**Induction dent removal heater: product brief**

**Who and why**
- Paintless dent repairers and small body shops. They want to pull shallow dents out of steel car panels by heating a spot through the paint, without stripping trim or repainting.
- The product is a mains box on the bench or floor, with a hand-held induction head on a lead.

**What it must do**
- Draw at least 900 W from the mains in a pulse, with the working face 3 mm off the paint.
- Work in pulses of up to 4 s, on for a fifth of the time.
- Let the user see the dent he is aiming at while the head is over it.
- Start from the hand that holds the head, with 5 N at most.
- Reach at least 1.2 m from the box. The head comes off without tools but never by a tug.
- Show and set pulse time and power on a front that wipes clean.

**Limits**
- Box with all fittings, lead off: 280 x 160 x 120 mm. It slides in and out of a van shelf.
- Head without lead: 50 x 50 x 70 mm.
- Complete, without mains cord: 2.5 kg.
- Carried in one hand; the grip takes a 30 N jerk.

**Supply and safety**
- 220 V, 50 Hz, from a loose cord with an IEC 60320 C13 connector.
- Indoor, dusty body shop; IP20.
- Touchable metal on the box earthed; nothing in the hand connected to the mains.
- Shuts itself off before box or head overheats.

**Volume and cost**
- 3000 a year.
- Works cost EUR 130, including tooling spread over two years.

**Who makes it**
- We build sheet-metal enclosures and small electronics.
- Our sheet-metal forming tools make straight flanks only, and we can't emboss panel graphics.

---

**Heating the spot the user is looking at**

The head decides the rest, so I start there. The heat must arise where the user looks, inside 50 x 50 mm. A flat spiral coil is the cheapest inductor, but the currents it induces run in a ring and leave the centre cold, and the centre is where he aims. An E core has a leg just where he needs to see. A U core drives flux through the panel from one pole to the other, and the space between its legs is free for a sighting notch.

The core is 29 mm wide, 22 deep and 20.5 high, with 6 mm legs and a 7.5 mm yoke. Each leg carries a coil of seven turns. All fourteen turns on the yoke would need 14 x 1.5 = 21 mm, and there are only 17 mm between the legs; they would also sit further from the steel. The litz is rolled to 1.5 x 3.3 mm and wound on edge, so seven turns make one layer 10.5 mm long. That leaves 9 mm between the coils. The notch is 9 mm wide at the face and 7 mm high, narrows upward, and has a 1.3 mm wall that clears the coils by about 0.1 mm. I know of no stock core that leaves this room, so the U core is pressed and fired to our size.

I hold the coil current to 26 A. With the poles 3 mm over the steel I estimate that the panel looks like 1.4 ohm, so 26² x 1.4 = 950 W goes into it. In free air the head reaches about 220 V. Over fourteen turns at 145 kHz that is 0.18 T in the 132 mm² legs, or 0.26 T at the mains crest. Legs of 4 mm would reach 0.39 T, about where hot power ferrite saturates.

**Keeping the mains out of the hand**

Driving the head straight from the rectified mains saves a transformer but makes the head live. A 50 Hz isolating transformer for 1000 W weighs several times the 2.5 kg allowed. So two MOSFETs in a half bridge switch at about 148 kHz into a small ferrite transformer. The half bridge gives 0.45 x 220 = 99 V, and a 14:7 ratio makes that 49.5 V, against 26 x 1.4 = 36 V for the panel. On a stock pair of E 42/21/15 cores, with a 180 mm² centre leg, the flux is only about 0.07 T, or 0.10 T at the mains crest. The windings sit in separate chambers of a stock bobbin, and the path over the cheek between them is 3.3 + 1.6 + 3.3 = 8.2 mm.

A fixed lead would be cheaper than a plug, but the head must come off. A special connector would need tooling, so I buy a four-pole twist-lock rated 30 A and 250 V, the same at both ends. Two poles carry the coil current and two the trigger circuit. The plug turns 30 degrees and latches; the thumb must draw the latch back before it turns out.

**A closed cup for the head**

Two half shells would be easy to load, but their seam would leak epoxy. The housing is one cup, 41.5 x 36 x 57 mm, with a 1.6 mm floor that the poles stand on. Core and coils go in from the top and are potted to 19 mm above the face. A separate carrier then closes the opening and holds the socket. Both are glass-filled flame-retardant nylon, which the field passes through. At 3000 a year I mould them, since printing takes hours of machine time for each head. Moulding asks for 0.5 degree of draft, and slides for the trigger seat and the screw holes. The trigger is a bought 4 N push button in a yellow disc on the front, under the finger.

**A box that breathes but keeps fingers out**

A moulded case of this size needs a large tool, and then a metal screen as well. Folded steel needs neither and gives the earth. The chassis is 1 mm steel, laser-cut and folded, with ears bolted behind the end walls by four M3 studs; welded corners would need grinding. The cover is a 1.2 mm steel U, 135 mm wide and 250 mm long. It overhangs both end walls by 7 mm, which shields the 6 mm fuse cap and the rocker.

Transistors and rectifier share an aluminium comb sink sawn from plain profile. Its fins run towards a 50 mm fan in the rear wall. Air enters by eight louvres and a row of floor slots. The louvres go inward, so they can't catch on the shelf; they have straight flanks because our tools make no others. Their mouths are 3 mm wide and the widest gap in the fan grille is 3.2 mm.

The power board stands 7 mm above the floor, over an insulating sheet. The front is one polyester film on a yellow adhesive spacer. As we can't emboss keys, flat caps on tactile switches lie just behind the film.

The handle is 8 mm steel rod. I take 40 N: 15 N for the box and the rest for a jolt. As a plain beam over 100 mm it sees 40 x 100 / 4 / 50 = 20 MPa. I estimate roughly 30 MPa in the cover round each foot from its 20 N, far below the 140 MPa at which soft sheet steel starts to yield.

**Putting it together**

Clinch parts go into the chassis first, then feet, insulating sheet, controls, film and the rear-wall parts. The semiconductors are screwed to the sink and the sink to the board before their leads are soldered, so the joints aren't strained. The transformer goes in under its strap, then the power board. The handle is screwed to the cover from inside, and four screws close the box. In the head, core and coils are potted first; then come trigger, carrier and socket. The wires are soldered to the socket with the carrier lifted, and two screws from the back close the head.

**Against the brief**

- 900 W at 3 mm: missed. I estimate about 800 W there, and 900 W only up to about 2 mm. Reaching it needs about 28 A, and with the head and lead at 8.9 ohm in free air that puts 250 V on a 250 V plug. I keep the stock plug, so before release the control must be made to go to 28 A only when it senses steel under the head, and stay at 26 A in free air. The plug's voltage over steel and the added heat in coil and transistors have to be worked out first. The figures depend on the panel's steel and are still to be tested.
- Pulses: the conductors are sized for a quarter on-time, 13 A rms. Heating over a working session is to be tested.
- Sight of the dent: met, through the notch, but only from low down: with the face 3 mm off, the line of sight to the centre rises at most about 30 degrees.
- Trigger: met, 4 N over 1.5 mm.
- Reach: met, with about 1.5 m of lead. Removal without tools: met by twist and latch. Hold against a tug: to be tested; the latch keeps the plug in its socket, but the carrier in the head is held by two screws at its back alone. The pull that they and their bosses bear has to be worked out, and the carrier's front fastened too if that falls short.
- Front: met; a display and four keys serve time and power, and the film is open only round the socket.
- Box: met, 250 x 140.6 x 107 mm over screw heads and handle.
- Head: met, about 42 x 41 x 60 mm over button and socket collar.
- Mass: met, about 2.0 kg.
- Carrying: met; a 30 N jerk on top of the complete 20 N gives 25 MPa in the rod and about 38 MPa in the cover, against 140 MPa.
- Mains cord: met, with a C14 inlet.
- IP20: met, no opening admits a finger.
- Earthing: drawn but not yet shown for chassis, cover and handle, which rely on toothed washers at the earth stud and under the cover and handle screws; the fan and socket screws would sit on paint or plastic, so toothed washers under the fan screws' heads, and between the front wall and the socket's nut plate, bite through the paint. The resistance of all these contacts to the inlet's earth pin is to be tested.
- Isolation: not shown yet. The 8.2 mm over the transformer's cheek stands against the 8 mm usual for reinforced insulation at 250 V in a dusty place, and has to be worked out with the winding's tolerances; the spacing on the power board, which also feeds the controls, is to be tested, and each unit still gets an insulation test.
- Shut-off: 80 °C cut-outs sit on the sink and on the core's yoke. Whether they act soon enough is to be tested.
- EUR 130: not costed. Stock connectors, transformer cores and bobbin, plain sink profile, laser-cut steel and only three small moulds serve it; the U core's own press tool counts against it.

Two weak spots remain. The control locks only if the transformer's windings are connected in the right sense, so their starts are sleeved orange and red. And the fan grille opens only about 9 cm², half the fan's bore, which holds back the air; the flow left for the sink must be calculated before release, and the gaps widened if it is too little. The model doesn't yet have the change due before release, the control that goes to 28 A only over steel.

design.py (build123d, millimetres) builds the pieces and their assembly, and ends with product, the parts list, where each made piece names the folder of its shop programs. Its other words: bodies: what moves as one, the first standing still; joins: how the copies of a body hold; joints: a tree, each at 0 in the pose drawn; after: joints that move first; holds_by: the pair that keeps a setting, or hand, or load; loose: taken away before the rest moves; flexible: thin and springy; stops: copies that meet at the end of a range; cables: drawn only; order: each copy with the way it comes from, and how far; show: about six seconds of the product at work; along: threaded on before the wire is fixed; in_place: wound, tied or threaded where it sits; carries: the load of its use; yearly: how many are made in a year; spec: the ratings, loads, sizes and flows of such a product; turn: leaves its place by turning; harnesses: wires and cables with their ends, holds and runs, cut to length. Part 1 of 2:

FILE: design.py
"""Induction dent removal heater, 220 V, 1000 W, 150 kHz: inverter box, plug-in lead and hand-held head."""
from math import radians, tan

from build123d import *


# Ratings, in pulses at 25% duty. With its poles 3 mm over saturating steel the head is about 8.1 uH and 1.4 ohm,
# and the box takes 1000 W at 148 kHz. The current is held to COIL_AMPS at any gap; COIL_VOLTS is reached in free air
MAINS_VOLTS, MAINS_AMPS, PRIMARY_VOLTS, COIL_VOLTS, COIL_AMPS = 220, 6.3, 110, 220, 26
PRIMARY_TURNS, SECONDARY_TURNS, LEG_TURNS = 14, 7, 7
RMS_AMPS = COIL_AMPS / 2  # over pulses and pauses

# Box
WIDTH, LENGTH, HEIGHT = 135, 250, 75
MID = LENGTH / 2
FOOT_D, FOOT_SOLE_D, FOOT_H = 20, 16.5, 9
FEET = [(x, MID + y) for x in (-55, 55) for y in (-91, 91)]
CLEAR_M3, CLEAR_M4, CLINCH_M3, WASHER_T, LUG_T = 3.4, 4.5, 4.2, 0.5, 0.8

# Cover and handle
COVER_T, COVER_R, COVER_Z, COVER_CORNER, EDGE_BREAK = 1.2, 2.5, 10, 3, 0.2
LOUVRE_L, LOUVRE_W, LOUVRE_H = 86, 10, 2.8
MOUTH_L, MOUTH_W, MOUTH_DROP = 83, 3, 3.6
LOUVRES = [(MID + y, z) for y in (-59, 59) for z in (27.5, 48)]
SIDE_SCREWS = [(MID + y, 16) for y in (-70, 70)]
SIDE_HOLE = 3.8
HANDLE_D, HANDLE_SPAN, HANDLE_H, HANDLE_R, HANDLE_TAP = 8, 100, 28, 8, 12  # to the rod's middle
HANDLE_FEET = [(0, MID + side * HANDLE_SPAN / 2) for side in (-1, 1)]

# Chassis; places on a wall are as seen from outside
SHEET, BEND_R, SET_BACK, WALL_TOP, COAT, COVER_PLAY = 1, 1, 7, 73.3, 0.06, 0.4
FLOOR, CORNER = FOOT_H + SHEET, BEND_R + SHEET
CHASSIS_W, CHASSIS_L = WIDTH - 2 * (COVER_T + COVER_PLAY), LENGTH - 2 * SET_BACK
FLANGE_TOP, POST_GAP, EAR_L, EAR_Z, EAR_TOP, EAR_PLAY = 21, 206, 11, 52, 70, 0.1
FLANGE_L = CHASSIS_L - 2 * (SHEET + EAR_PLAY + CORNER)
EAR_STUDS = [(x, (EAR_Z + EAR_TOP) / 2) for x in (-59, 59)]
FRONT = Plane.XZ.offset(-SET_BACK)
REAR = Plane((0, LENGTH - SET_BACK, 0), x_dir=(-1, 0, 0), z_dir=(0, 1, 0))

# Front panel
DISPLAY, DISPLAY_W, DISPLAY_H = (-25.5, 45.5), 30, 16
LAMPS, LAMP_D = [(-46.5, 49.5), (-46.5, 41.5)], 3
KEYS = {"up": (-0.5, 53), "down": (-0.5, 38), "power": (14.5, 45.5), "select": (-25.5, 28)}
KEY_D, KEY_PLAY, KEY_TRAVEL = 9, 0.7, 0.25
FILM, OVERLAY_W, OVERLAY_H, OVERLAY_Z = 0.15, CHASSIS_W - 2 * EDGE_BREAK, 63, 41.5
OUTLET = (46, 32.5)

# Control board
PCB, STANDOFF = 1.6, 8
LINK = {"+12V": "red", "GND": "black", "RUN": "yellow", "LEVEL": "white", "AMPS": "orange"}  # to the power board
CONTROL_AT, CONTROL_W, CONTROL_H = (-15, 42), 84, 52
CONTROL_HOLES = [(-45, 33), (-45, 62), (22.5, 38), (15, 62)]
DISPLAY_PINS = [(side * (n - 2.5) * 2.54, -side * 6.35) for side in (1, -1) for n in range(6)]
KEY_PINS = [(x, y) for x in (-3.25, 3.25) for y in (-2.25, 2.25)]
LAMP_PINS = [(-1.27, 0), (1.27, 0)]

# Rear wall
FAN, FAN_SIZE, FAN_T, FAN_PITCH = (29.5, 42), 50, 10, 40
INLET, INLET_CUT = (-40, 54), (27.5, 20)  # IEC 60320 C14, for a loose 1.5 m cord
INLET_TABS = {"L": (-7, -2, -23), "N": (7, -2, -23), "PE": (0, 2, -23)}
ROCKER, ROCKER_CUT, ROCKER_THROW, ROCKER_TABS = (-10, 58), (19.2, 12.9), 26, [(-3.5, 0, -18), (3.5, 0, -18)]
FUSE, FUSE_NECK, FUSE_FLATS, FUSE_TABS = (-46, 25), 12, 11, {"end": (0, 0, -31), "side": (5, 0, -22)}
SNAP_GRIP = (1.1, 1.5)  # the walls that a barb's ramp takes
EARTH = (-3, 220)

# Power stage
POWER_OUTLINE = [(-9.5, 33), (59, 33), (59, 208), (-37, 208), (-37, 96), (-25, 84), (-9.5, 84)]
POWER_HOLES = [(44, 37.5), (-25, 203), (-27, 99), (54, 203), (25, 147), (-3, 76)]
POWER_Z, LINER_T = FOOT_H + STANDOFF, 0.3
SINK_X, SINK_Y, SINK_L, SINK_W, SINK_BASE, SINK_TAP, SPACER = -30, 153, 100, 28, 6, 10, 6
FIN, FIN_PITCH, FINS = 2, 9, 4
SINK_Z, SINK_H = POWER_Z + PCB + SPACER, (FINS - 1) * FIN_PITCH + FIN
SINK_SCREWS = [(SINK_X - SINK_BASE / 2, SINK_Y + y) for y in (-45, 45)]
SINK_POST = (SINK_X - SINK_BASE / 2, 162)  # a bolt through sink and board takes the sink's weight to the floor
FLOOR_POSTS = [*POWER_HOLES, SINK_POST]
MOSFETS, BRIDGE_Y, DEVICE_Z, PAD_T, CUTOUT_Y = (122, 146), 178, SINK_H / 2, 1, 134
MOSFET_T, MOSFET_LEAD, MOSFET_PITCH, LEAD_END = 5, 2.7, 5.45, 23.5  # TO-247
BRIDGE_T, BRIDGE_LEAD, BRIDGE_PITCH = 3.5, 2.2, 5.08  # GBU

# Isolating transformer on two E 42/21/15 cores
TRANSFORMER, E_W, E_H, E_D, E_LEG, E_WINDOW = Pos(-43, 68) * Rot(Z=-90), 42, 21, 15, 12, 30
FORMER, CHAMBER, CHEEK, WINDING_BUILD, WRAP, CUSHION_T, SQUEEZE = (14.4, 17.4), 12.5, 1.6, 3.5, 0.3, 6, 2
STRAP_W, STRAP_H, STRAP_FOOT = E_W + 2 * (BEND_R + SHEET), 2 * E_H + CUSHION_T - SQUEEZE + SHEET, 12
STRAP_PITCH = STRAP_W + STRAP_FOOT + 2
STRAP_STUDS = [(TRANSFORMER.position.X, TRANSFORMER.position.Y + side * STRAP_PITCH / 2) for side in (-1, 1)]
MOUNT_W, MOUNT_H = 12.5, 3.2  # cable tie mounts, on the heat sink and the strap
TIE_MOUNTS = [(-48, y, SINK_Z + SINK_H) for y in (190, 125)] + [TRANSFORMER.position + (0, 0, FLOOR + STRAP_H)]

# D-size four-pole twist-lock socket and its plug; heights from the back of the flange
D_W, D_H, D_T, D_R, D_CUT, D_HOLES = 26, 31, 2.5, 3.5, 24, [(9.5, -12), (-9.5, 12)]
D_SEAT = (D_W + 0.6, D_H + 0.6)
COLLAR, SOCKET_DEEP, TAB_END, TAB_AT = 5, 17, 22, 5
OUTPUT_TABS = [(TAB_AT, side * TAB_AT, -TAB_END) for side in (1, -1)]
TRIGGER_TABS = [(-TAB_AT, side * TAB_AT, 2 - TAB_END) for side in (1, -1)]
NOSE_D, NOSE_DEEP, POST_D, LUG_W, TWIST = 19, 14, 11, 4, 30
PLUG_D, SHELL_END, BUSHING_START, GRIP_END, PLUG_END = 26, 31.5, 32.7, 48, 55.5
LATCH_SEAT, LATCH_STEM, LATCH_TRAVEL, LEAD_D = 15.2, 16, 2.5, 8

# Head
HEAD = Pos(169, -62.5) * Rot(Z=9)
HEAD_W, HEAD_H, HEAD_R, NOTCH_W, NOTCH_H = 41.5, 57, 4, 9, 7
HEAD_D, POLE_Z, RIDGE_WALL = 36, 1.6, 1.3
DRAFT = 0.5  # the head's sizes hold at the height of the button
HEAD_EDGE, BUTTON_Z, BUTTON_D, DISC_D, DISC_T, DISC_PROUD = 0.8, 28.5, 10, 25, 1.6, 0.6
BUTTON_SEAT = Pos(0, -HEAD_D / 2, BUTTON_Z) * Rot(X=90 + DRAFT)
NECK_D, NECK_HOLE, BEZEL_T, SWITCH_L, TRIGGER_TRAVEL = 8, 8.3, 0.6, 10, 1.5
SWITCH_PINS = [(side * 2.25, 0, -SWITCH_L - 4) for side in (-1, 1)]
CORE_W, CORE_D, CORE_H, LEG, LEG_H, CORE_PLAY = 29, 22, 20.5, 6, 13, 0.3
LEGS = [Pos(side * (CORE_W - LEG) / 2, 0, POLE_Z) for side in (-1, 1)]
SLEEVE_T, COIL_Z, COIL_L, COIL_BUILD, LITZ_D = 0.4, 1.9, 10.5, 3.3, 2.6
COIL_BORE = CORE_PLAY + SLEEVE_T  # from the leg
COIL_ENDS = [(side * (CORE_W / 2 + COIL_BORE + COIL_BUILD / 2), -9, POLE_Z + COIL_Z + COIL_L) for side in (-1, 1)]
COIL_LINK = [(side * (CORE_W / 2 - LEG - COIL_BORE - COIL_BUILD), 0, 11) for side in (-1, 1)]
WELL_W, WELL_D, WELL_R, POT_LEVEL = 38.3, 31.6, 4.5, 19
PROTECTOR, PROTECTOR_Y = (13.5, 5.4, 2.4), 4
CARRIER_H, CARRIER_R, CARRIER_PLAY, CARRIER_WALL, BOSS_D, PILOT, PILOT_L = 16, 2, 0.2, 1.6, 6, 2.4, 10.2
GATE_POCKET = (1, 4, 2)  # half sunk in an edge, it takes the stub of the gate
CARRIER_Z = HEAD_H - CARRIER_H
SOCKET_SCREWS = [(-y, x) for x, y in D_HOLES]
LUGS = [(side * SOCKET_SCREWS[0][0], SOCKET_SCREWS[0][1]) for side in (-1, 1)]
CARRIER_SCREWS = [(x, CARRIER_Z + BOSS_D / 2) for x, _ in LUGS]

# Lead as it lies: each tie's angle on the hank, with radius and height of the strands that it binds
HANK, HANK_TURNS, BOW_RISE = Pos(158, 44), 3, 0.3
TIES = {"Front tie": (-54, [(53, 19), (57, 11.9), (60.5, 4.7), (69, 8.2)]), "Rear tie": (65, [(54, 19.4), (58, 12.4), (60, 4.7)])}
LEAD_IN, APPROACH = 200, [[55, -70, 30], [76, -78, 28], [96, -70, 24], [110, -50, 21], [126, -28, 19], [156, -17, 19]]
LEAD_OUT, BOW = 250, [[216, 2, 20], [231, 7, 37], [241, 5, 59], [245, -3, 84], [243, -14, 106], [234, -27, 125],
                      [220, -39, 138], [203, -49, 143], [186, -57, 139], [174, -61, 127]]

BASE = (Align.CENTER, Align.CENTER, Align.MIN)
TOP = (Align.CENTER, Align.CENTER, Align.MAX)
FLIP = Rot(X=180)


def level(z):
    return Plane.XY.offset(z)


# ---------- Made pieces of the box

def folded_chassis():
    """The end walls are flat from edge to edge; posts rise from the side flanges, and their ears are bolted behind the walls."""
    with BuildPart() as chassis:
        with BuildSketch(Plane.YZ), Locations((MID, FOOT_H)):
            add(channel(CHASSIS_L, WALL_TOP - FOOT_H, SHEET, BEND_R))
        extrude(amount=CHASSIS_W / 2, both=True)
        fillet(chassis.edges().filter_by(Axis.Y).group_by(Axis.Z)[-1], COVER_R)
        with Locations((0, MID, FOOT_H)), GridLocations(CHASSIS_W, 0, 2, 1):
            Box(2 * CORNER, CHASSIS_L - 2 * CORNER, SHEET, align=BASE, mode=Mode.SUBTRACT)
        with BuildSketch(Plane.XZ.offset(-MID)), Locations((0, FOOT_H)):
            add(channel(CHASSIS_W, EAR_TOP - FOOT_H, SHEET, BEND_R))
        extrude(amount=FLANGE_L / 2, both=True)
        with BuildSketch(level(EAR_Z)), Locations((0, MID)), PolarLocations(CHASSIS_W / 2, 2):
            add(channel(FLANGE_L + 2 * CORNER, EAR_L, SHEET, BEND_R), rotation=90)
        extrude(amount=EAR_TOP - EAR_Z)
        with BuildSketch(Plane.YZ), Locations((MID, FLANGE_TOP)):
            RectangleRounded(POST_GAP, HEIGHT, 2, align=(Align.CENTER, Align.MIN))
        extrude(amount=WIDTH, both=True, mode=Mode.SUBTRACT)
        with Locations(on_sides(CHASSIS_W / 2 - SHEET, SIDE_SCREWS)):
            Hole(CLINCH_M3 / 2, SHEET)
        with Locations(on_ends(EAR_STUDS)):
            Hole(1.5, SHEET)
        with Locations(on_ends(EAR_STUDS, SHEET + EAR_PLAY)):
            Cylinder(SIDE_HOLE / 2, SHEET, align=BASE, mode=Mode.SUBTRACT)
        with BuildSketch(FRONT):
            with Locations(DISPLAY):
                Rectangle(DISPLAY_W + 1, DISPLAY_H + 1)
            with Locations(LAMPS):
                Circle(LAMP_D / 2 + 0.5)
            with Locations(*KEYS.values()):
                Circle(KEY_D / 2 + KEY_PLAY)
            with Locations(CONTROL_HOLES):
                Circle(CLINCH_M3 / 2)
            with Locations(OUTLET):
                Circle(D_CUT / 2)
                with Locations(D_HOLES):
                    Circle(CLEAR_M3 / 2)
        with BuildSketch(REAR):
            with Locations(FAN):
                add(fan_grille())
                with GridLocations(FAN_PITCH, FAN_PITCH, 2, 2):
                    Circle(CLEAR_M4 / 2)
            for at, cut in ((INLET, INLET_CUT), (ROCKER, ROCKER_CUT)):
                with Locations(at):
                    Rectangle(*(side + 2 * COAT for side in cut))
            with Locations(FUSE):
                add(fuse_neck(0.15))
        with BuildSketch(level(FLOOR)):
            with Locations(FEET + FLOOR_POSTS):
                Circle(CLINCH_M3 / 2)
            with Locations(STRAP_STUDS):
                Circle(1.5)
            with Locations(EARTH):
                Circle(2)
            with Locations((0, 22)), GridLocations(7, 0, 11, 1):
                SlotOverall(12, 3, rotation=90)
        extrude(amount=-SHEET, mode=Mode.SUBTRACT)
    return chassis.part


def make_chassis():
    """The edges that a hand meets are broken: the rims of the end walls, the fan grille and the floor slots."""
    folded = folded_chassis()
    with BuildPart() as chassis:
        add(folded)
        front, *_, rear = chassis.faces().sort_by(Axis.Y)
        floor = chassis.faces().sort_by(Axis.Z)[0]
        rim = (front.outer_wire().edges() + rear.outer_wire().edges()).filter_by_position(Axis.Z, FLANGE_TOP, HEIGHT)
        grille = rear.inner_wires().filter_by(lambda wire: wire.distance_to(REAR.from_local_coords(FAN)) < FAN_SIZE / 2)
        slots = floor.inner_wires().group_by(Axis.Y)[0]
        chamfer(rim + (grille + slots).edges(), EDGE_BREAK)
    return chassis.part


def channel(width, height, t, r):
    """Section of a bent U that stands on the x axis."""
    with BuildSketch() as section:
        Rectangle(width, height, align=(Align.CENTER, Align.MIN))
        with Locations((0, t)):
            Rectangle(width - 2 * t, height, align=(Align.CENTER, Align.MIN), mode=Mode.SUBTRACT)
        fillet(section.vertices().group_by(Axis.Y)[1], r)
        fillet(section.vertices().group_by(Axis.Y)[0], r + t)
    return section.sketch


def fan_grille():
    with BuildSketch() as grille:
        for r in (23.5, 18.5, 13.5):
            Circle(r)
            Circle(r - 3.2, mode=Mode.SUBTRACT)
        for angle in (0, 90):
            Rectangle(FAN_SIZE, 3, rotation=angle, mode=Mode.SUBTRACT)
    return grille.sketch


def fuse_neck(play):
    """Its flats keep the holder from turning with its cap."""
    with BuildSketch() as neck:
        Circle(FUSE_NECK / 2 + play)
        Rectangle(FUSE_FLATS + 2 * play, 2 * FUSE_NECK, mode=Mode.INTERSECT)
    return neck.sketch


def louvre():
    """The room under a round-ended scoop that lies along x and rises to +z."""
    with BuildPart() as scoop:
        with BuildSketch():
            SlotOverall(LOUVRE_L, LOUVRE_W)
        extrude(amount=LOUVRE_H, taper=45)  # the turret's forms have straight flanks
    return scoop.part


def on_sides(x, places):
    # Places (y, z) on both sides of the box, facing inward
    return [Plane((side * x, y, z), x_dir=(0, -side, 0), z_dir=(-side, 0, 0)).location
            for side in (1, -1) for y, z in places]


def on_ends(places, deep=0):
    # Places on the front and rear walls, facing inward
    return [wall.location * Pos(*at, -deep) * FLIP for wall in (FRONT, REAR) for at in places]


def make_cover():
    scoop = louvre()
    with BuildPart() as cover:
        with BuildSketch(Plane.XZ), Locations((0, HEIGHT)):
            add(channel(WIDTH, HEIGHT - COVER_Z, COVER_T, COVER_R), rotation=180)
        extrude(amount=-LENGTH)
        chamfer(cover.edges().filter_by(Axis.X).group_by(Axis.Z)[0], COVER_CORNER)
        rim = cover.edges() - cover.edges().filter_by(Axis.Y).filter_by_position(Axis.Z, HEIGHT / 2, HEIGHT)
        chamfer(rim.filter_by(lambda edge: edge.length > 2 * COVER_T), EDGE_BREAK)
        with Locations(on_sides(WIDTH / 2 - COVER_T, LOUVRES)):
            add(scoop)
        with Locations(on_sides(WIDTH / 2, LOUVRES)):
            add(scoop, mode=Mode.SUBTRACT)
        with BuildSketch(Plane.YZ), Locations(LOUVRES), Locations((0, -MOUTH_DROP)):
            SlotOverall(MOUTH_L, MOUTH_W)
        extrude(amount=WIDTH, both=True, mode=Mode.SUBTRACT)
        with Locations(on_sides(WIDTH / 2 - COVER_T, SIDE_SCREWS)):
            Hole(SIDE_HOLE / 2, COVER_T)
        with Locations(level(HEIGHT)), Locations(HANDLE_FEET):
            Hole(CLEAR_M4 / 2, COVER_T)
    return cover.part


def make_handle():
    half = HANDLE_SPAN / 2
    with BuildPart() as handle:
        with BuildLine(Plane.YZ):
            FilletPolyline((-half, 0), (-half, HANDLE_H), (half, HANDLE_H), (half, 0), radius=HANDLE_R)
        with BuildSketch(), Locations((0, -half)):
            Circle(HANDLE_D / 2)
        sweep()
        with GridLocations(0, HANDLE_SPAN, 1, 2):
            Cylinder(2, HANDLE_TAP, align=BASE, mode=Mode.SUBTRACT)  # M4
    return handle.part


def make_overlay():
    """The clear face film, unbroken over display, lamps and keys."""
    with BuildPart() as overlay:
        with BuildSketch():
            with Locations((0, OVERLAY_Z)):
                RectangleRounded(OVERLAY_W, OVERLAY_H, COVER_R)
            with Locations(OUTLET):
                RectangleRounded(*D_SEAT, D_R, mode=Mode.SUBTRACT)
        extrude(amount=FILM)  # the keys are flat, as the shop can't emboss film
    return overlay.part


def make_overlay_spacer():
    """The yellow adhesive layer behind the film; its openings are the windows, and let the film give at the keys."""
    film = make_overlay()
    with BuildPart() as spacer:
        add(film)
        with Locations(DISPLAY):
            Box(DISPLAY_W, DISPLAY_H, FILM, align=BASE, mode=Mode.SUBTRACT)
        with Locations(LAMPS):
            Hole(LAMP_D / 2 + 0.3)
        with Locations(*KEYS.values()):
            Hole(KEY_D / 2 + KEY_PLAY)
    return spacer.part


def make_control_board():
    with BuildPart() as board:
        with BuildSketch(), Locations(CONTROL_AT):
            Rectangle(CONTROL_W, CONTROL_H)
        extrude(amount=PCB)
        with Locations(CONTROL_HOLES):
            Hole(1.6)
        with Locations(DISPLAY), Locations(DISPLAY_PINS):
            Hole(0.4)
        with Locations(LAMPS), Locations(LAMP_PINS):
            Hole(0.45)
        with Locations(*KEYS.values()), Locations(KEY_PINS):
            Hole(0.55)
    return board.part


def make_power_board():
    with BuildPart() as board:
        with BuildSketch() as outline:
            Polygon(*POWER_OUTLINE, align=None)
            fillet(outline.vertices(), 1)
        extrude(amount=PCB)
        with Locations(FLOOR_POSTS + SINK_SCREWS):
            Hole(1.6)
        with Locations([(SINK_X + PAD_T + MOSFET_LEAD, y) for y in MOSFETS]), GridLocations(0, MOSFET_PITCH, 1, 3):
            Hole(0.75)
        with Locations((SINK_X + BRIDGE_LEAD, BRIDGE_Y)), GridLocations(0, BRIDGE_PITCH, 1, 4):
            Hole(0.8)
    return board.part


def make_insulating_sheet():
    with BuildPart() as sheet:
        with BuildSketch():
            Polygon(*POWER_OUTLINE, align=None)
            offset(amount=3)
            with Locations(TRANSFORMER):
                Rectangle(STRAP_W + 2 * STRAP_FOOT + 2, E_D + 2, mode=Mode.SUBTRACT)
            with Locations(FEET[2]):
                RectangleRounded(16, 12, 1, mode=Mode.SUBTRACT)
        extrude(amount=LINER_T)
        with Locations(FLOOR_POSTS):
            Hole(2.5)
    return sheet.part


def make_heat_sink():
    """A length of plain comb profile; the device face is x = 0."""
    corner = (Align.MAX, Align.MIN)
    with BuildPart() as sink:
        with BuildSketch(Plane.XZ) as section:
            Rectangle(SINK_BASE, SINK_H, align=corner)
            with Locations([(0, n * FIN_PITCH) for n in range(FINS)]):
                Rectangle(SINK_W, FIN, align=corner)
            fillet(section.vertices(), 0.6)
        extrude(amount=SINK_L / 2, both=True)
        with Locations(Plane.YZ), Locations([(y - SINK_Y, DEVICE_Z) for y in (*MOSFETS, BRIDGE_Y)]):
            Hole(1.5, SINK_BASE)
        with Locations([(x - SINK_X, y - SINK_Y) for x, y in SINK_SCREWS]):
            Cylinder(1.5, SINK_TAP, align=BASE, mode=Mode.SUBTRACT)
        with Locations((-SINK_BASE / 2, CUTOUT_Y - SINK_Y, SINK_H)):
            Hole(1.5, SINK_TAP)
        with Locations((-SINK_BASE / 2, SINK_POST[1] - SINK_Y)):
            Hole(CLEAR_M3 / 2)
    return sink.part


def wound(inside, radius, start, build, length):
    """A layer round a rectangle with corners of that radius: it starts so far out from it, and stands on z = 0."""
    with BuildPart() as layer:
        with BuildSketch():
            for out, mode in ((start + build, Mode.ADD), (start, Mode.SUBTRACT)):
                RectangleRounded(*(side + 2 * out for side in inside), radius + out, mode=mode)
        extrude(amount=length)
    return layer.part


def make_winding():
    """Primary and secondary each half fill one chamber of the bobbin: 8 mm of creepage lie over the cheek between them."""
    return wound(FORMER, 1, 0, WINDING_BUILD, CHAMBER)


def make_winding_wrap():
    return wound(FORMER, 1, WINDING_BUILD, WRAP, CHAMBER)


def make_cushion():
    with BuildPart() as cushion:
        with BuildSketch():
            RectangleRounded(E_W - 2, E_D, 1)
        extrude(amount=CUSHION_T)
    return cushion.part


def make_core_strap():
    leg, top, toe = (STRAP_W - SHEET) / 2, STRAP_H - SHEET / 2, STRAP_W / 2 + STRAP_FOOT
    with BuildPart() as strap:
        with BuildLine(Plane.XZ):
            FilletPolyline((-toe, SHEET / 2), (-leg, SHEET / 2), (-leg, top), (leg, top), (leg, SHEET / 2), (toe, SHEET / 2),
                           radius=BEND_R + SHEET / 2)
        with BuildSketch(Plane.YZ.offset(-toe)):
            Rectangle(E_D, SHEET, align=(Align.CENTER, Align.MIN))
        sweep()
        with GridLocations(STRAP_PITCH, 0, 2, 1):
            Hole(CLEAR_M3 / 2)
    return strap.part


# ---------- Made pieces of the head

def notch():
    """Section of the sighting groove."""
    with BuildSketch() as groove:
        Trapezoid(NOTCH_W, NOTCH_H, 66, align=(Align.CENTER, Align.MIN))
        fillet(groove.vertices().group_by(Axis.Y)[-1], 2)
    return groove.sketch


def flare(z):
    return (z - BUTTON_Z) * tan(radians(DRAFT))


def drafted(width, depth, radius, bottom, top):
    """A rounded block that widens upward by the draft."""
    with BuildPart() as block:
        with BuildSketch(level(bottom)):
            RectangleRounded(width + 2 * flare(bottom), depth + 2 * flare(bottom), radius + flare(bottom))
        extrude(amount=top - bottom, taper=-DRAFT)
    return block.part


def head_well():
    """The room for core, coils and socket: the poles stand on its closed floor, the carrier on four corner ledges."""
    room, seat = (drafted(WELL_W, WELL_D, r, z, HEAD_H) for r, z in ((WELL_R, POLE_Z), (CARRIER_R, CARRIER_Z)))
    with BuildPart() as well:
        add(room)
        with BuildSketch(Plane.XZ):
            add(notch())
            offset(amount=RIDGE_WALL)
        extrude(amount=HEAD_D, both=True, mode=Mode.SUBTRACT)
        fillet(well.edges().filter_by_position(Axis.Z, 0, 2 * NOTCH_H), POLE_Z / 2)
        add(seat)
    return well.part


def on_back(places):
    # Places (x, z) on the back of the head
    return [Pos(x, HEAD_D / 2 + flare(z), z) * Rot(X=-90) for x, z in places]


def make_head_housing():
    block, well = drafted(HEAD_W, HEAD_D, HEAD_R, 0, HEAD_H), head_well()  # the sides lean by the draft
    with BuildPart() as housing:
        add(block)
        chamfer(housing.edges().filter_by(Plane.XY), HEAD_EDGE)
        with BuildSketch(Plane.XZ):
            add(notch())
        extrude(amount=HEAD_D, both=True, mode=Mode.SUBTRACT)
        add(well, mode=Mode.SUBTRACT)
        with Locations(BUTTON_SEAT):
            CounterBoreHole(NECK_HOLE / 2, DISC_D / 2 + 0.15, DISC_T - DISC_PROUD, HEAD_D / 4)
        with Locations(on_back(CARRIER_SCREWS)):
            CounterSinkHole(1.6, 2.75, HEAD_D / 4, 90)
    return housing.part


def make_socket_carrier():
    """Closes the opening that the core goes in by: a deck with the socket's seat, a skirt, and cored lugs for the screws."""
    block = Pos(Y=CARRIER_PLAY / 2) * drafted(WELL_W - 2 * CARRIER_PLAY, WELL_D - CARRIER_PLAY, CARRIER_R, CARRIER_Z, HEAD_H)
    with BuildPart() as carrier:
        add(block)
        with BuildSketch(level(CARRIER_Z)) as hollow:
            Rectangle(WELL_W - 2 * CARRIER_WALL, WELL_D - 2 * CARRIER_WALL)
            for x, y in LUGS:
                SlotCenterPoint((x, WELL_D), (x, y), BOSS_D, mode=Mode.SUBTRACT)
            fillet(hollow.vertices().filter_by(lambda v: abs(v.Y) > D_CUT / 2), CARRIER_WALL / 2)
        extrude(amount=CARRIER_H - D_T - CARRIER_WALL, taper=DRAFT, mode=Mode.SUBTRACT)
        with Locations((*SOCKET_SCREWS[1], HEAD_H)):
            Cone(BOSS_D / 2 - 0.1, BOSS_D / 2 + 0.1, PILOT_L + CARRIER_WALL, align=TOP)
        with BuildSketch(level(HEAD_H)):
            RectangleRounded(*D_SEAT, D_R, rotation=90)
        extrude(amount=-D_T, mode=Mode.SUBTRACT)
        with Locations(level(HEAD_H)):
            Hole(D_CUT / 2)
            with Locations(*LUGS, SOCKET_SCREWS[1]):
                Hole(PILOT / 2, PILOT_L)
            with Locations((CARRIER_PLAY - WELL_W / 2 - flare(HEAD_H), 0)):
                Box(*GATE_POCKET, mode=Mode.SUBTRACT)
        with Locations(on_back(CARRIER_SCREWS)):
            Hole(PILOT / 2, PILOT_L)
            with Locations((0, -BOSS_D)):
                Box(BOSS_D - 2 * CARRIER_WALL, BOSS_D, 5.5, align=TOP, mode=Mode.SUBTRACT)
    return carrier.part


def make_button_disc():
    """A legend ring that the switch clamps into its recess; z = 0 is the face of the head."""
    with BuildPart() as disc, Locations((0, 0, DISC_PROUD)):
        Cylinder(DISC_D / 2, DISC_T, align=TOP)
        chamfer(disc.edges().sort_by(Axis.Z)[-1], 0.3)
        CounterBoreHole(NECK_HOLE / 2, BUTTON_D / 2 + 0.4, BEZEL_T)
        with Locations((-DISC_D / 2, 0, -DISC_T)):
            Box(*GATE_POCKET, mode=Mode.SUBTRACT)
    return disc.part


def make_u_core():
    with BuildPart() as core:
        with BuildSketch(Plane.XZ) as section:
            Rectangle(CORE_W, CORE_H, align=(Align.CENTER, Align.MIN))
            Rectangle(CORE_W - 2 * LEG, LEG_H, align=(Align.CENTER, Align.MIN), mode=Mode.SUBTRACT)
            fillet(section.vertices().group_by(Axis.Y)[-1], 3)
        extrude(amount=CORE_D / 2, both=True)
    return core.part


def make_coil_former():
    """Keeps the litz off the edges of the leg and, by its length, off the yoke."""
    return wound((LEG, CORE_D), CORE_PLAY, CORE_PLAY, SLEEVE_T, LEG_H)


def make_work_coil():
    """One on each leg, close to the pole, so that little of the flux misses the panel."""
    return Pos(Z=COIL_Z) * wound((LEG, CORE_D), CORE_PLAY, COIL_BORE, COIL_BUILD, COIL_L)


def make_potting():
    well = head_well()
    potted = [Pos(Z=POLE_Z) * make_u_core()] + [leg * make_work_coil() for leg in LEGS]
    with BuildPart() as potting:
        add(well)
        split(bisect_by=level(POT_LEVEL), keep=Keep.BOTTOM)
        add(potted, mode=Mode.SUBTRACT)
        with BuildSketch(*LEGS):  # the formers, which are glued on the legs before
            RectangleRounded(LEG + 2 * COIL_BORE, CORE_D + 2 * COIL_BORE, CORE_PLAY + COIL_BORE)
        extrude(amount=LEG_H, mode=Mode.SUBTRACT)
        with Locations(COIL_ENDS):
            Cylinder(LITZ_D / 2 + 0.1, POT_LEVEL, align=BASE, mode=Mode.SUBTRACT)
        with Locations(COIL_LINK[0]):
            Cylinder(LITZ_D / 2 + 0.1, 2 * COIL_LINK[1][0], rotation=(0, 90, 0), align=BASE, mode=Mode.SUBTRACT)
    return potting.part


# ---------- Bought units

def make_socket():
    with BuildPart() as socket:
        with BuildSketch():
            RectangleRounded(D_W, D_H, D_R)
        extrude(amount=D_T)
        Cylinder(D_CUT / 2, COLLAR, align=BASE)
        Cylinder(D_CUT / 2 - 0.2, SOCKET_DEEP, align=TOP)
        with GridLocations(2 * TAB_AT, 2 * TAB_AT, 2, 2):
            Box(0.5, 4.8, TAB_END, align=TOP)
        with Locations(level(D_T)), Locations(D_HOLES):
            CounterSinkHole(1.6, 2.75, counter_sink_angle=90)
        with BuildSketch(level(-2.1)):  # the lugs' track
            for angle in (0, TWIST / 2, TWIST):
                Rectangle(D_CUT, LUG_W, rotation=angle)
            Circle(NOSE_D / 2 + 1.4, mode=Mode.INTERSECT)
        extrude(amount=3.2, mode=Mode.SUBTRACT)
        with Locations((0, 0, COLLAR)):
            Box(NOSE_D + 2.4, LUG_W + 0.2, COLLAR, rotation=(0, 0, TWIST), align=TOP, mode=Mode.SUBTRACT)
            Hole(NOSE_D / 2 + 0.1, COLLAR + NOSE_DEEP)
            Cylinder(POST_D / 2, COLLAR + NOSE_DEEP, align=TOP)
        with Locations((0, 11.4, 2.9)):  # the latch's notch
            Box(3.2, 2, COLLAR, align=BASE, mode=Mode.SUBTRACT)
    return socket.part


def make_nut_plate():
    with BuildPart() as plate:
        with BuildSketch():
            RectangleRounded(D_W, D_H, D_R)
        extrude(amount=-3)
        Hole(D_CUT / 2)
        with Locations(D_HOLES):
            Hole(1.5)
    return plate.part


def make_plug():
    with BuildPart() as plug:
        with Locations((0, 0, COLLAR)):
            Box(11, LATCH_SEAT, SHELL_END - COLLAR, align=(Align.CENTER, Align.MIN, Align.MIN))
            chamfer(plug.edges().group_by(Axis.Y)[-1].sort_by(Axis.Z)[0], 2)
            Cylinder(PLUG_D / 2, SHELL_END - COLLAR, align=BASE)
            Cylinder(11.75, BUSHING_START - COLLAR, align=BASE)
            Cylinder(7.5, GRIP_END + 2 - COLLAR, align=BASE)  # cable chuck
            Cylinder(NOSE_D / 2, COLLAR + NOSE_DEEP - 0.2, align=TOP)
        with Locations((0, 0, -2)):
            Box(NOSE_D + 2.2, LUG_W, 3, align=BASE)
        with Locations((0, 0, COLLAR + 0.5)):
            Cylinder(POST_D / 2 + 0.1, PLUG_END, align=TOP, mode=Mode.SUBTRACT)
        with Locations((0, 0, GRIP_END)):
            Cylinder(LEAD_D / 2 + 0.5, 2, align=BASE, mode=Mode.SUBTRACT)
        with Locations((0, 10.5, LATCH_STEM + 4 + LATCH_TRAVEL)):  # the latch's guide
            Box(3.2, 1.4, 18, align=(Align.CENTER, Align.MIN, Align.MAX), mode=Mode.SUBTRACT)
            Box(3.2, 6, 4 + LATCH_TRAVEL, align=(Align.CENTER, Align.MIN, Align.MAX), mode=Mode.SUBTRACT)
    return plug.part


def make_plug_bushing():
    with BuildPart() as bushing:
        with BuildSketch(Plane.XZ):
            Polygon((7.5, BUSHING_START), (PLUG_D / 2 + 0.2, BUSHING_START), (PLUG_D / 2 - 0.1, GRIP_END - 2),
                    (11.7, GRIP_END), (11.5, PLUG_END - 0.8), (10.7, PLUG_END), (7.5, PLUG_END), align=None)
        revolve()
        with Locations((0, 0, GRIP_END)):
            with GridLocations(0, 19.5 + 4, 1, 2):  # spanner flats
                Box(PLUG_D, 4, 10, align=BASE, mode=Mode.SUBTRACT)
            with PolarLocations(PLUG_D / 2 + 0.2, 24):  # grip flutes
                Cone(0.5, 1.1, 13, align=TOP, mode=Mode.SUBTRACT)
    return bushing.part


def make_plug_latch():
    with BuildPart() as latch:
        with BuildSketch(Plane.XZ.offset(-LATCH_SEAT - 0.1)), Locations((0, 22)):
            RectangleRounded(9.5, 15, 1.5)
        extrude(amount=-2)
        chamfer(latch.edges().group_by(Axis.Y)[-1], 0.9)
        with Locations((0, LATCH_SEAT + 2.1, 22)), Locations([(0, 0, z) for z in range(-4, 5, 2)]):
            Box(10, 0.6, 0.8, mode=Mode.SUBTRACT)
        with Locations((0, 10.6, LATCH_STEM + 4)):
            Box(3, 5, 4, align=(Align.CENTER, Align.MIN, Align.MAX))
            Box(3, 1.2, 17, align=(Align.CENTER, Align.MIN, Align.MAX))
    return latch.part


def make_trigger_switch():
    """Goes in from the front; its bezel lies flush in the disc, behind the cap."""
    with BuildPart() as switch:
        with Locations((0, 0, DISC_PROUD)):
            Cylinder(BUTTON_D / 2 + 0.25, BEZEL_T, align=TOP)
            Cylinder(NECK_D / 2, DISC_PROUD + SWITCH_L, align=TOP)
            Hole(3.05, 6)
        with Locations(SWITCH_PINS):
            Box(0.8, 0.5, 5, align=BASE)
    return switch.part


def make_trigger_button():
    with BuildPart() as button, Locations((0, 0, DISC_PROUD + TRIGGER_TRAVEL)):
        Cylinder(BUTTON_D / 2, 2.2, align=BASE)
        fillet(button.edges().sort_by(Axis.Z)[-1], 1.8)
        Cylinder(3, 5.8, align=TOP)
    return button.part


def make_display_digits():
    """Three slanted seven-segment digits with points, on their light guide."""
    with BuildPart() as digits:
        with Locations((0, 0, -1)):
            Box(DISPLAY_W - 1, DISPLAY_H - 2, 1, align=TOP)
        with BuildSketch(), GridLocations(10, 0, 3, 1):
            with Locations([(0.6 * n, 4.6 * n) for n in (-1, 0, 1)]):
                SlotOverall(4, 1)
            with Locations([(x + 0.3 * n, 2.3 * n) for x in (-2.4, 2.4) for n in (-1, 1)]):
                SlotOverall(4, 1, rotation=82)
            with Locations((3.7, -4.6)):
                Circle(0.6)
        extrude(amount=-1)
    return digits.part


def make_display():
    digits = make_display_digits()
    with BuildPart() as display:
        Box(DISPLAY_W, DISPLAY_H, STANDOFF, align=TOP)
        with Locations(level(-STANDOFF)), Locations(DISPLAY_PINS):
            Cylinder(0.25, 3, align=TOP)
        add(digits, mode=Mode.SUBTRACT)
    return display.part


def make_lamp():
    with BuildPart() as lamp:
        Cylinder(LAMP_D / 2, STANDOFF - 0.2, align=BASE)
        fillet(lamp.edges().sort_by(Axis.Z)[-1], 1.2)
        Cylinder(2, 4.5, align=BASE)
        with Locations(LAMP_PINS):
            Box(0.5, 0.5, 3, align=TOP)
    return lamp.part


def make_key_switch():
    with BuildPart() as switch:
        Box(6.2, 6.2, 3.6, align=BASE)
        with Locations(level(-1)), Locations(KEY_PINS):
            Box(0.4, 0.7, 4)
        with Locations((0, 0, 1 - KEY_TRAVEL)):
            Cylinder(1.8, 3, align=BASE, mode=Mode.SUBTRACT)
    return switch.part


def make_key_cap():
    with BuildPart() as cap:
        with Locations((0, 0, STANDOFF)):
            Cylinder(KEY_D / 2, 3.5, align=TOP)
            fillet(cap.edges().sort_by(Axis.Z)[-1], 0.4)
        with Locations((0, 0, 1)):
            Cylinder(1.75, 6, align=BASE)
    return cap.part


def power_package(width, height, thick, over_hole, lead_z, pitch, leads):
    """A leaded package; the origin is its screw hole, on the face that lies on the sink."""
    hanging = (Align.CENTER, Align.MAX, Align.CENTER)
    with BuildPart() as package:
        with Locations((0, over_hole, thick / 2)):
            Box(width, height, thick, align=hanging)
        with Locations((0, 0, lead_z)), GridLocations(pitch, 0, leads, 1):
            Box(1.2, LEAD_END, 0.6, align=hanging)
        Hole(CLEAR_M3 / 2)
    return package.part


def make_ceramic_pad():
    with BuildPart() as pad:
        with Locations((0, -4.5)):
            Box(20, 25, PAD_T, align=BASE)
        Hole(CLEAR_M3 / 2)
    return pad.part


def make_thermal_switch():
    with BuildPart() as switch:
        Box(7, 10, 1, align=BASE)
        with Locations((0, -12)):
            Box(7, 15, 4, align=BASE)
        Hole(1.6)
    return switch.part


def make_head_protector():
    with BuildPart() as protector:
        Box(*PROTECTOR, align=BASE)
        fillet(protector.edges().filter_by(Axis.X), 0.6)
    return protector.part


def make_tie_mount():
    with BuildPart() as mount:
        Box(6, 6, MOUNT_H, align=BASE)
        Box(6, 3.2, MOUNT_H - 0.8, align=BASE, mode=Mode.SUBTRACT)
        Box(MOUNT_W, MOUNT_W, 1, align=BASE)
    return mount.part


def make_e_core():
    with BuildPart() as core:
        Box(E_W, E_D, E_H, align=BASE)
        Box(E_WINDOW, E_D, E_WINDOW / 2, align=BASE, mode=Mode.SUBTRACT)
        Box(E_LEG, E_D, E_H, align=BASE)
    return core.part


def make_bobbin():
    with BuildPart() as bobbin:
        with BuildSketch():
            RectangleRounded(*FORMER, 1)
        extrude(amount=CHAMBER + 1.5 * CHEEK, both=True)
        with Locations([(0, 0, n * (CHAMBER + CHEEK)) for n in (-1, 0, 1)]):
            Box(E_WINDOW - 1, E_WINDOW + 1, CHEEK)
        Box(E_LEG + 0.2, E_D + 0.2, E_WINDOW, mode=Mode.SUBTRACT)
    return bobbin.part


def make_fan():
    with BuildPart() as fan:
        with BuildSketch():
            RectangleRounded(FAN_SIZE, FAN_SIZE, 4)
            Circle(FAN_SIZE / 2 - 1, mode=Mode.SUBTRACT)
            with GridLocations(FAN_PITCH, FAN_PITCH, 2, 2):
                Circle(2.15, mode=Mode.SUBTRACT)
        extrude(amount=-FAN_T)
        with BuildSketch():
            Circle(11)
            for angle in (0, 90):
                Rectangle(FAN_SIZE - 1, 2.5, rotation=angle)
        extrude(amount=-1.5)
        Cylinder(3, 8, align=TOP)
    return fan.part


def make_fan_rotor():
    with BuildPart() as rotor:
        with Locations((0, 0, -5.75)):
            Cylinder(11, 7.5)
            with PolarLocations(16, 7):
                Box(13, 10, 0.8, rotation=(35, 0, 0))
        Cylinder(3.05, 8, align=TOP, mode=Mode.SUBTRACT)
    return rotor.part


def snap_body(cut, bezel, depth):
    """A panel part with a bezel in front of the wall, and behind it two barbs whose ramps draw it onto the coated sheet."""
    root, tip = cut[0] / 2 - 0.1, cut[0] / 2 + 0.9
    with BuildPart() as body:
        Box(*bezel, 2, align=BASE)
        Box(cut[0] - 0.2, cut[1] - 0.2, depth, align=TOP)
        with BuildSketch(Plane.XZ):
            Polygon((root, -SNAP_GRIP[0]), (root, -7), (tip, -SNAP_GRIP[1]), align=None)
            mirror(about=Plane.YZ)
        extrude(amount=2.5, both=True)
    return body.part


def make_inlet():
    with BuildPart() as inlet:
        add(snap_body(INLET_CUT, (31, 24), 16))
        with BuildSketch(level(2)) as mouth:
            Rectangle(24.5, 16.5)
            chamfer(mouth.vertices().group_by(Axis.Y)[-1], 4.5)
        extrude(amount=-17, mode=Mode.SUBTRACT)
        for pole, tip in INLET_TABS.items():
            with Locations(tip):
                Box(0.8, 4.8, 8, align=BASE)
                with Locations((0, 0, 8)):
                    Box(2, 4, 15 if pole == "PE" else 12, align=BASE)  # earth makes first
    return inlet.part


def make_mains_switch():
    with BuildPart() as switch:
        add(snap_body(ROCKER_CUT, (21, 15), 11))
        with Locations(ROCKER_TABS):
            Box(0.8, 4.8, 8, align=BASE)
        Box(16.5, 10.2, 8, mode=Mode.SUBTRACT)
        Cylinder(1.05, 12, rotation=(90, 0, 0), mode=Mode.SUBTRACT)
    return switch.part


def make_mains_rocker():
    with BuildPart() as rocker:
        with BuildSketch(Plane.XZ):
            Polygon((-7, -4), (7, -1), (6.5, 5), (0, 3), (-7, 2.5), align=None)
        extrude(amount=5, both=True)
        Cylinder(1, 11.8, rotation=(90, 0, 0))
    return rocker.part


def make_fuse_holder():
    with BuildPart() as holder:
        Cylinder(7.5, 2.5, align=BASE)
        Cylinder(5.5, 6, align=BASE)
        with Locations((0, 0, 6)):
            Box(8, 1.2, 3, mode=Mode.SUBTRACT)
        extrude(fuse_neck(0), amount=-10)
        Cylinder(3.2, 24, align=TOP)
        for tip in FUSE_TABS.values():
            with Locations(tip):
                Box(0.5, 4.8, 13, align=BASE)
    return holder.part


def make_tie(strands):
    # A closed band round the strands of the hank, without its twisted ends
    with BuildLine() as bundle:
        Polyline(strands[0], *strands[-2:], close=True)
    outside, inside = (Face(bundle.wire().offset_2d(LEAD_D / 2 + gap)) for gap in (0.7, 0))
    with BuildPart() as tie:
        with BuildSketch(Plane.XZ):
            add(outside)
            add(inside, mode=Mode.SUBTRACT)
        extrude(amount=1, both=True)
    return tie.part


def make_foot():
    with BuildPart() as foot:
        Cone(FOOT_SOLE_D / 2, FOOT_D / 2, FOOT_H, align=BASE)
        fillet(foot.edges().sort_by(Axis.Z)[0], 0.8)
        Cylinder(4, FOOT_H / 2, align=BASE, mode=Mode.SUBTRACT)
        Hole(CLEAR_M3 / 2)
    return foot.part


# ---------- Fasteners

def ring(outside, bore, height):
    with BuildPart() as part:
        Cylinder(outside / 2, height, align=BASE)
        Hole(bore / 2)
    return part.part


def make_screw(d, length, head_d, head_h=0):
    """Cross-recessed: a pan head of that height, or else countersunk."""
    with BuildPart() as screw:
        Cylinder(d / 2, length, align=TOP)
        if head_h:
            Cylinder(head_d / 2, head_h, align=BASE)
            fillet(screw.edges().sort_by(Axis.Z)[-1], head_h / 2)
        else:
            Cone(d / 2, head_d / 2, (head_d - d) / 2, align=TOP)
        with Locations((0, 0, head_h)), PolarLocations(0, 2, angular_range=180):
            Box(d, d / 5, d / 3, align=TOP, mode=Mode.SUBTRACT)
    return screw.part


def make_cap_screw(d, length, head_d, key):
    with BuildPart() as screw:
        Cylinder(d / 2, length, align=TOP)
        Cylinder(head_d / 2, d, align=BASE)
        with BuildSketch(level(d)):
            RegularPolygon(key / 2, 6, major_radius=False)
        extrude(amount=-d / 2, mode=Mode.SUBTRACT)
    return screw.part


def make_nut(d, flats, height):
    with BuildPart() as nut:
        with BuildSketch():
            RegularPolygon(flats / 2, 6, major_radius=False)
        extrude(amount=height)
        Hole(d / 2)
    return nut.part


def make_clinch_nut():
    with BuildPart() as nut:
        Cylinder(3.15, 1.5, align=BASE)
        Cylinder(CLINCH_M3 / 2, 0.9, align=TOP)
        Hole(1.5)
    return nut.part


def make_stud(d, length):
    with BuildPart() as stud:
        Cylinder(d / 2, length, align=BASE)
    return stud.part


# ---------- Places

def front(at, out=0):
    return FRONT.location * Pos(*at, out)


def rear(at, out=0):
    return REAR.location * Pos(*at, out)


def on_sink(y, out=0):
    return Plane.YZ.location * Pos(y, SINK_Z + DEVICE_Z, SINK_X + out)


BOX_SOCKET = front(OUTLET)
HEAD_SOCKET = HEAD * Pos(Z=HEAD_H - D_T) * Rot(Z=90)
SOCKETS = [BOX_SOCKET, HEAD_SOCKET]
BUTTON = HEAD * BUTTON_SEAT
CUTOUT = Pos(SINK_X - SINK_BASE / 2, CUTOUT_Y, SINK_Z + SINK_H)
ON_YOKE = HEAD * Pos(0, PROTECTOR_Y, POLE_Z + CORE_H)  # where the field is least
FAN_SCREWS = [rear(FAN) * at for at in GridLocations(FAN_PITCH, FAN_PITCH, 2, 2)]
DEVICE_FACES = [on_sink(y, PAD_T + MOSFET_T) for y in MOSFETS] + [on_sink(BRIDGE_Y, BRIDGE_T)]
BOBBIN = TRANSFORMER * Pos(Z=FLOOR + CUSHION_T - SQUEEZE + E_H)
PRIMARY, SECONDARY = BOBBIN * Pos(Z=CHEEK / 2), BOBBIN * Pos(Z=-CHEEK / 2 - CHAMBER)

if __name__ == "__main__":
    m3x6, m3x8, m3x10, m3x12, m3x16 = (make_screw(3, length, 5.6, 2.4) for length in (6, 8, 10, 12, 16))
    clinch_nut, standoff = make_clinch_nut(), ring(CLINCH_M3, 3, STANDOFF)
    mosfet = power_package(15.9, 20.9, MOSFET_T, 6.2, MOSFET_LEAD, MOSFET_PITCH, 3)
    rectifier = power_package(22, 18.5, BRIDGE_T, 4, BRIDGE_LEAD, BRIDGE_PITCH, 4)
    bushing, toothed_washer, head_screw = make_plug_bushing(), ring(8, 4.3, WASHER_T), make_screw(2.9, 9.5, 5.5)
    assembly = Compound(children=[
        Location() * make_chassis(),  # Chassis-1
        *[at * make_stud(3, 6) for at in on_ends(EAR_STUDS)],  # Ear stud
        *[at * make_nut(3, 5.5, 2.4) for at in on_ends(EAR_STUDS, 2 * SHEET + EAR_PLAY)],  # Ear nut
        Location() * make_cover(),  # Cover-1
        Pos(0, MID, HEIGHT) * make_handle(),  # Handle-1
        *[Pos(*at, HEIGHT - COVER_T) * FLIP * toothed_washer for at in HANDLE_FEET],  # Toothed washer
        *[Pos(*at, HEIGHT - COVER_T - WASHER_T) * FLIP * make_screw(4, 10, 8, 3.1) for at in HANDLE_FEET],  # Handle screw
        *[at * clinch_nut for at in on_sides(CHASSIS_W / 2 - SHEET, SIDE_SCREWS)],  # Side nut
        *[at * FLIP * ring(6, 3.2, 0.4) for at in on_sides(WIDTH / 2, SIDE_SCREWS)],  # Cover washer
        *[at * FLIP * m3x6 for at in on_sides(WIDTH / 2 + 0.4, SIDE_SCREWS)],  # Cover screw
        *[Pos(*at) * make_foot() for at in FEET],  # Foot
        *[Pos(*at, FLOOR) * clinch_nut for at in FEET],  # Foot nut
        *[Pos(*at, FOOT_H / 2) * FLIP * m3x8 for at in FEET],  # Foot screw
        FRONT.location * make_overlay_spacer(),  # Overlay spacer-1
        front((0, 0), FILM) * make_overlay(),  # Overlay-1
        *[front(at) * FLIP * standoff for at in CONTROL_HOLES],  # Front standoff
        front((0, 0), -STANDOFF - PCB) * make_control_board(),  # Control board-1
        *[front(at, -STANDOFF - PCB) * FLIP * m3x6 for at in CONTROL_HOLES],  # Control screw
        front(DISPLAY) * make_display(),  # Display-1
        front(DISPLAY) * make_display_digits(),  # LED digits-1
        *[front(at, -STANDOFF) * make_lamp() for at in LAMPS],  # LED
        *[front(at, -STANDOFF) * make_key_switch() for at in KEYS.values()],  # Key switch
        *[front(at, -STANDOFF) * make_key_cap() for at in KEYS.values()],  # Key cap
        Pos(Z=FLOOR) * make_insulating_sheet(),  # Insulating sheet-1
        *[Pos(*at, FOOT_H) * standoff for at in FLOOR_POSTS],  # Floor standoff

        Pos(Z=POWER_Z) * make_power_board(),  # Power board-1
        *[Pos(*at, POWER_Z + PCB) * m3x6 for at in POWER_HOLES],  # Board screw
        Pos(SINK_X, SINK_Y, SINK_Z) * make_heat_sink(),  # Heat sink-1
        *[Pos(*at, POWER_Z + PCB) * ring(6, 3.2, SPACER) for at in [*SINK_SCREWS, SINK_POST]],  # Sink spacer
        *[Pos(*at, POWER_Z) * FLIP * m3x16 for at in SINK_SCREWS],  # Sink screw
        Pos(*SINK_POST, SINK_Z + SINK_H) * make_cap_screw(3, 40, 5.5, 2.5),  # Sink bolt-1
        *[on_sink(y) * make_ceramic_pad() for y in MOSFETS],  # Ceramic pad
        *[on_sink(y, PAD_T) * mosfet for y in MOSFETS],  # MOSFET
        on_sink(BRIDGE_Y) * rectifier,  # Rectifier-1
        *[at * ring(7, 3.2, WASHER_T) for at in DEVICE_FACES],  # Spring washer
        *[at * Pos(Z=WASHER_T) * m3x12 for at in DEVICE_FACES[:2]],  # MOSFET screw
        DEVICE_FACES[2] * Pos(Z=WASHER_T) * m3x10,  # Rectifier screw-1
        CUTOUT * make_thermal_switch(),  # Thermal switch-1
        CUTOUT * Pos(Z=1) * m3x8,  # Cut-out screw-1
        *[Pos(*at) * make_tie_mount() for at in TIE_MOUNTS],  # Tie mount
        TRANSFORMER * Pos(Z=FLOOR) * make_cushion(),  # Cushion-1
        *[BOBBIN * turn * make_e_core() for turn in (FLIP, Rot())],  # E core
        BOBBIN * make_bobbin(),  # Bobbin-1
        PRIMARY * make_winding(),  # Primary winding-1
        SECONDARY * make_winding(),  # Secondary winding-1
        *[at * make_winding_wrap() for at in (PRIMARY, SECONDARY)],  # Winding wrap
        TRANSFORMER * Pos(Z=FLOOR) * make_core_strap(),  # Core strap-1
        *[Pos(*at, FOOT_H) * make_stud(3, 8) for at in STRAP_STUDS],  # Strap stud
        *[Pos(*at, FLOOR + SHEET) * make_nut(3, 5.5, 2.4) for at in STRAP_STUDS],  # Strap nut
        rear(FAN, -SHEET) * make_fan(),  # Fan-1
        rear(FAN, -SHEET) * make_fan_rotor(),  # Fan rotor-1
        *[at * toothed_washer for at in FAN_SCREWS],  # Fan washer
        *[at * Pos(Z=WASHER_T) * make_screw(4, 16, 8, 3.1) for at in FAN_SCREWS],  # Fan screw
        *[at * FLIP * Pos(Z=SHEET + FAN_T) * make_nut(4, 7, 3.2) for at in FAN_SCREWS],  # Fan nut
        rear(INLET) * make_inlet(),  # Mains inlet-1
        rear(ROCKER) * make_mains_switch(),  # Mains switch-1
        rear(ROCKER) * make_mains_rocker(),  # Mains rocker-1
        rear(FUSE) * make_fuse_holder(),  # Fuse holder-1
        rear(FUSE, -SHEET) * FLIP * make_nut(FUSE_NECK, 18, 6),  # Holder nut-1
        Pos(*EARTH, FOOT_H) * make_stud(4, 12),  # Earth stud-1
        Pos(*EARTH, FLOOR) * toothed_washer,  # Toothed washer-3
        Pos(*EARTH, FLOOR + WASHER_T + LUG_T) * toothed_washer,  # Toothed washer-4
        Pos(*EARTH, FLOOR + 2 * WASHER_T + LUG_T) * make_nut(4, 7, 3.2),  # Earth nut-1
        *[at * make_socket() for at in SOCKETS],  # Socket
        *[BOX_SOCKET * Pos(*at, D_T) * make_screw(3, 8, 5.5) for at in D_HOLES],  # Socket screw
        *[BOX_SOCKET * Pos(*at, -SHEET) * FLIP * ring(6, 3.2, 0.4) for at in D_HOLES],  # Socket washer
        front(OUTLET, -SHEET - 0.4) * make_nut_plate(),  # Nut plate-1
        *[at * make_plug() for at in SOCKETS],  # Plug
        *[at * make_plug_latch() for at in SOCKETS],  # Plug latch
        BOX_SOCKET * Rot(Z=50) * bushing,  # Plug bushing-1
        HEAD_SOCKET * bushing,  # Plug bushing-2
        HANK * Rot(Z=TIES["Front tie"][0]) * make_tie(TIES["Front tie"][1]),  # Front tie-1
        HANK * Rot(Z=TIES["Rear tie"][0]) * make_tie(TIES["Rear tie"][1]),  # Rear tie-1
        HEAD * make_head_housing(),  # Head housing-1
        HEAD * make_socket_carrier(),  # Socket carrier-1
        HEAD * Pos(Z=POLE_Z) * make_u_core(),  # U core-1
        *[HEAD * leg * make_coil_former() for leg in LEGS],  # Coil former
        *[HEAD * leg * make_work_coil() for leg in LEGS],  # Work coil
        ON_YOKE * make_head_protector(),  # Head protector-1
        HEAD * make_potting(),  # Potting-1
        BUTTON * make_button_disc(),  # Button disc-1
        BUTTON * make_trigger_switch(),  # Trigger switch-1
        BUTTON * make_trigger_button(),  # Trigger button-1
        BUTTON * FLIP * Pos(Z=(HEAD_D - WELL_D) / 2) * make_nut(NECK_D, 10, 2.5),  # Trigger nut-1
        *[HEAD_SOCKET * Pos(*at, D_T) * head_screw for at in D_HOLES],  # Head screw
        *[HEAD * at * head_screw for at in on_back(CARRIER_SCREWS)],  # Carrier screw
    ])


# ---------- Product

def point(place, x=0, y=0, z=0):
    return [round(v, 3) for v in (place * Pos(x, y, z)).position]


def way(place, x=0, y=0, z=0):
    return [round(v, 5) for v in (place * Pos(x, y, z)).position - place.position]


def copies(name, last, first=1):
    return [f"{name}-{n}" for n in range(first, last + 1)]


def put(names, side, travel=20):
    return {"put": [names] if isinstance(names, str) else names, "from": side, "travel": travel}


def thread(d, pitch, start, end, male=True):
    return [{"male": male, "d": d, "pitch": pitch, "from": [0, 0, start], "to": [0, 0, end]}]


def terminal(copy, by, place, at, out, **more):
    return {"on": copy, "by": by, "at": point(place, *at), "out": way(place, *out), **more}


def two_pole(copy, by, place, pins, out):
    middle = (Vector(pins[0]) + Vector(pins[1])) / 2
    return terminal(copy, by, place, middle, out, pins={str(n): point(place, *at) for n, at in enumerate(pins, 1)})


def flag(copy, at, tab, side=-1):
    """A flag receptacle on the tab of a part in the rear wall; its wire leaves downward (-1) or upward (1)."""
    return terminal(copy, "flag", rear(at) * Pos(*tab), (0, 2 * side, 2), (0, side, 0))


def winding_leads(copy, place, x):
    return two_pole(copy, "lead", place, [(x + side * 2.5, FORMER[1] / 2 + WINDING_BUILD + WRAP + LITZ_D / 2, CHAMBER / 2) for side in (-1, 1)], BACK)


def header(board, ref):
    return {"board": f"{board} board-1", "ref": ref}
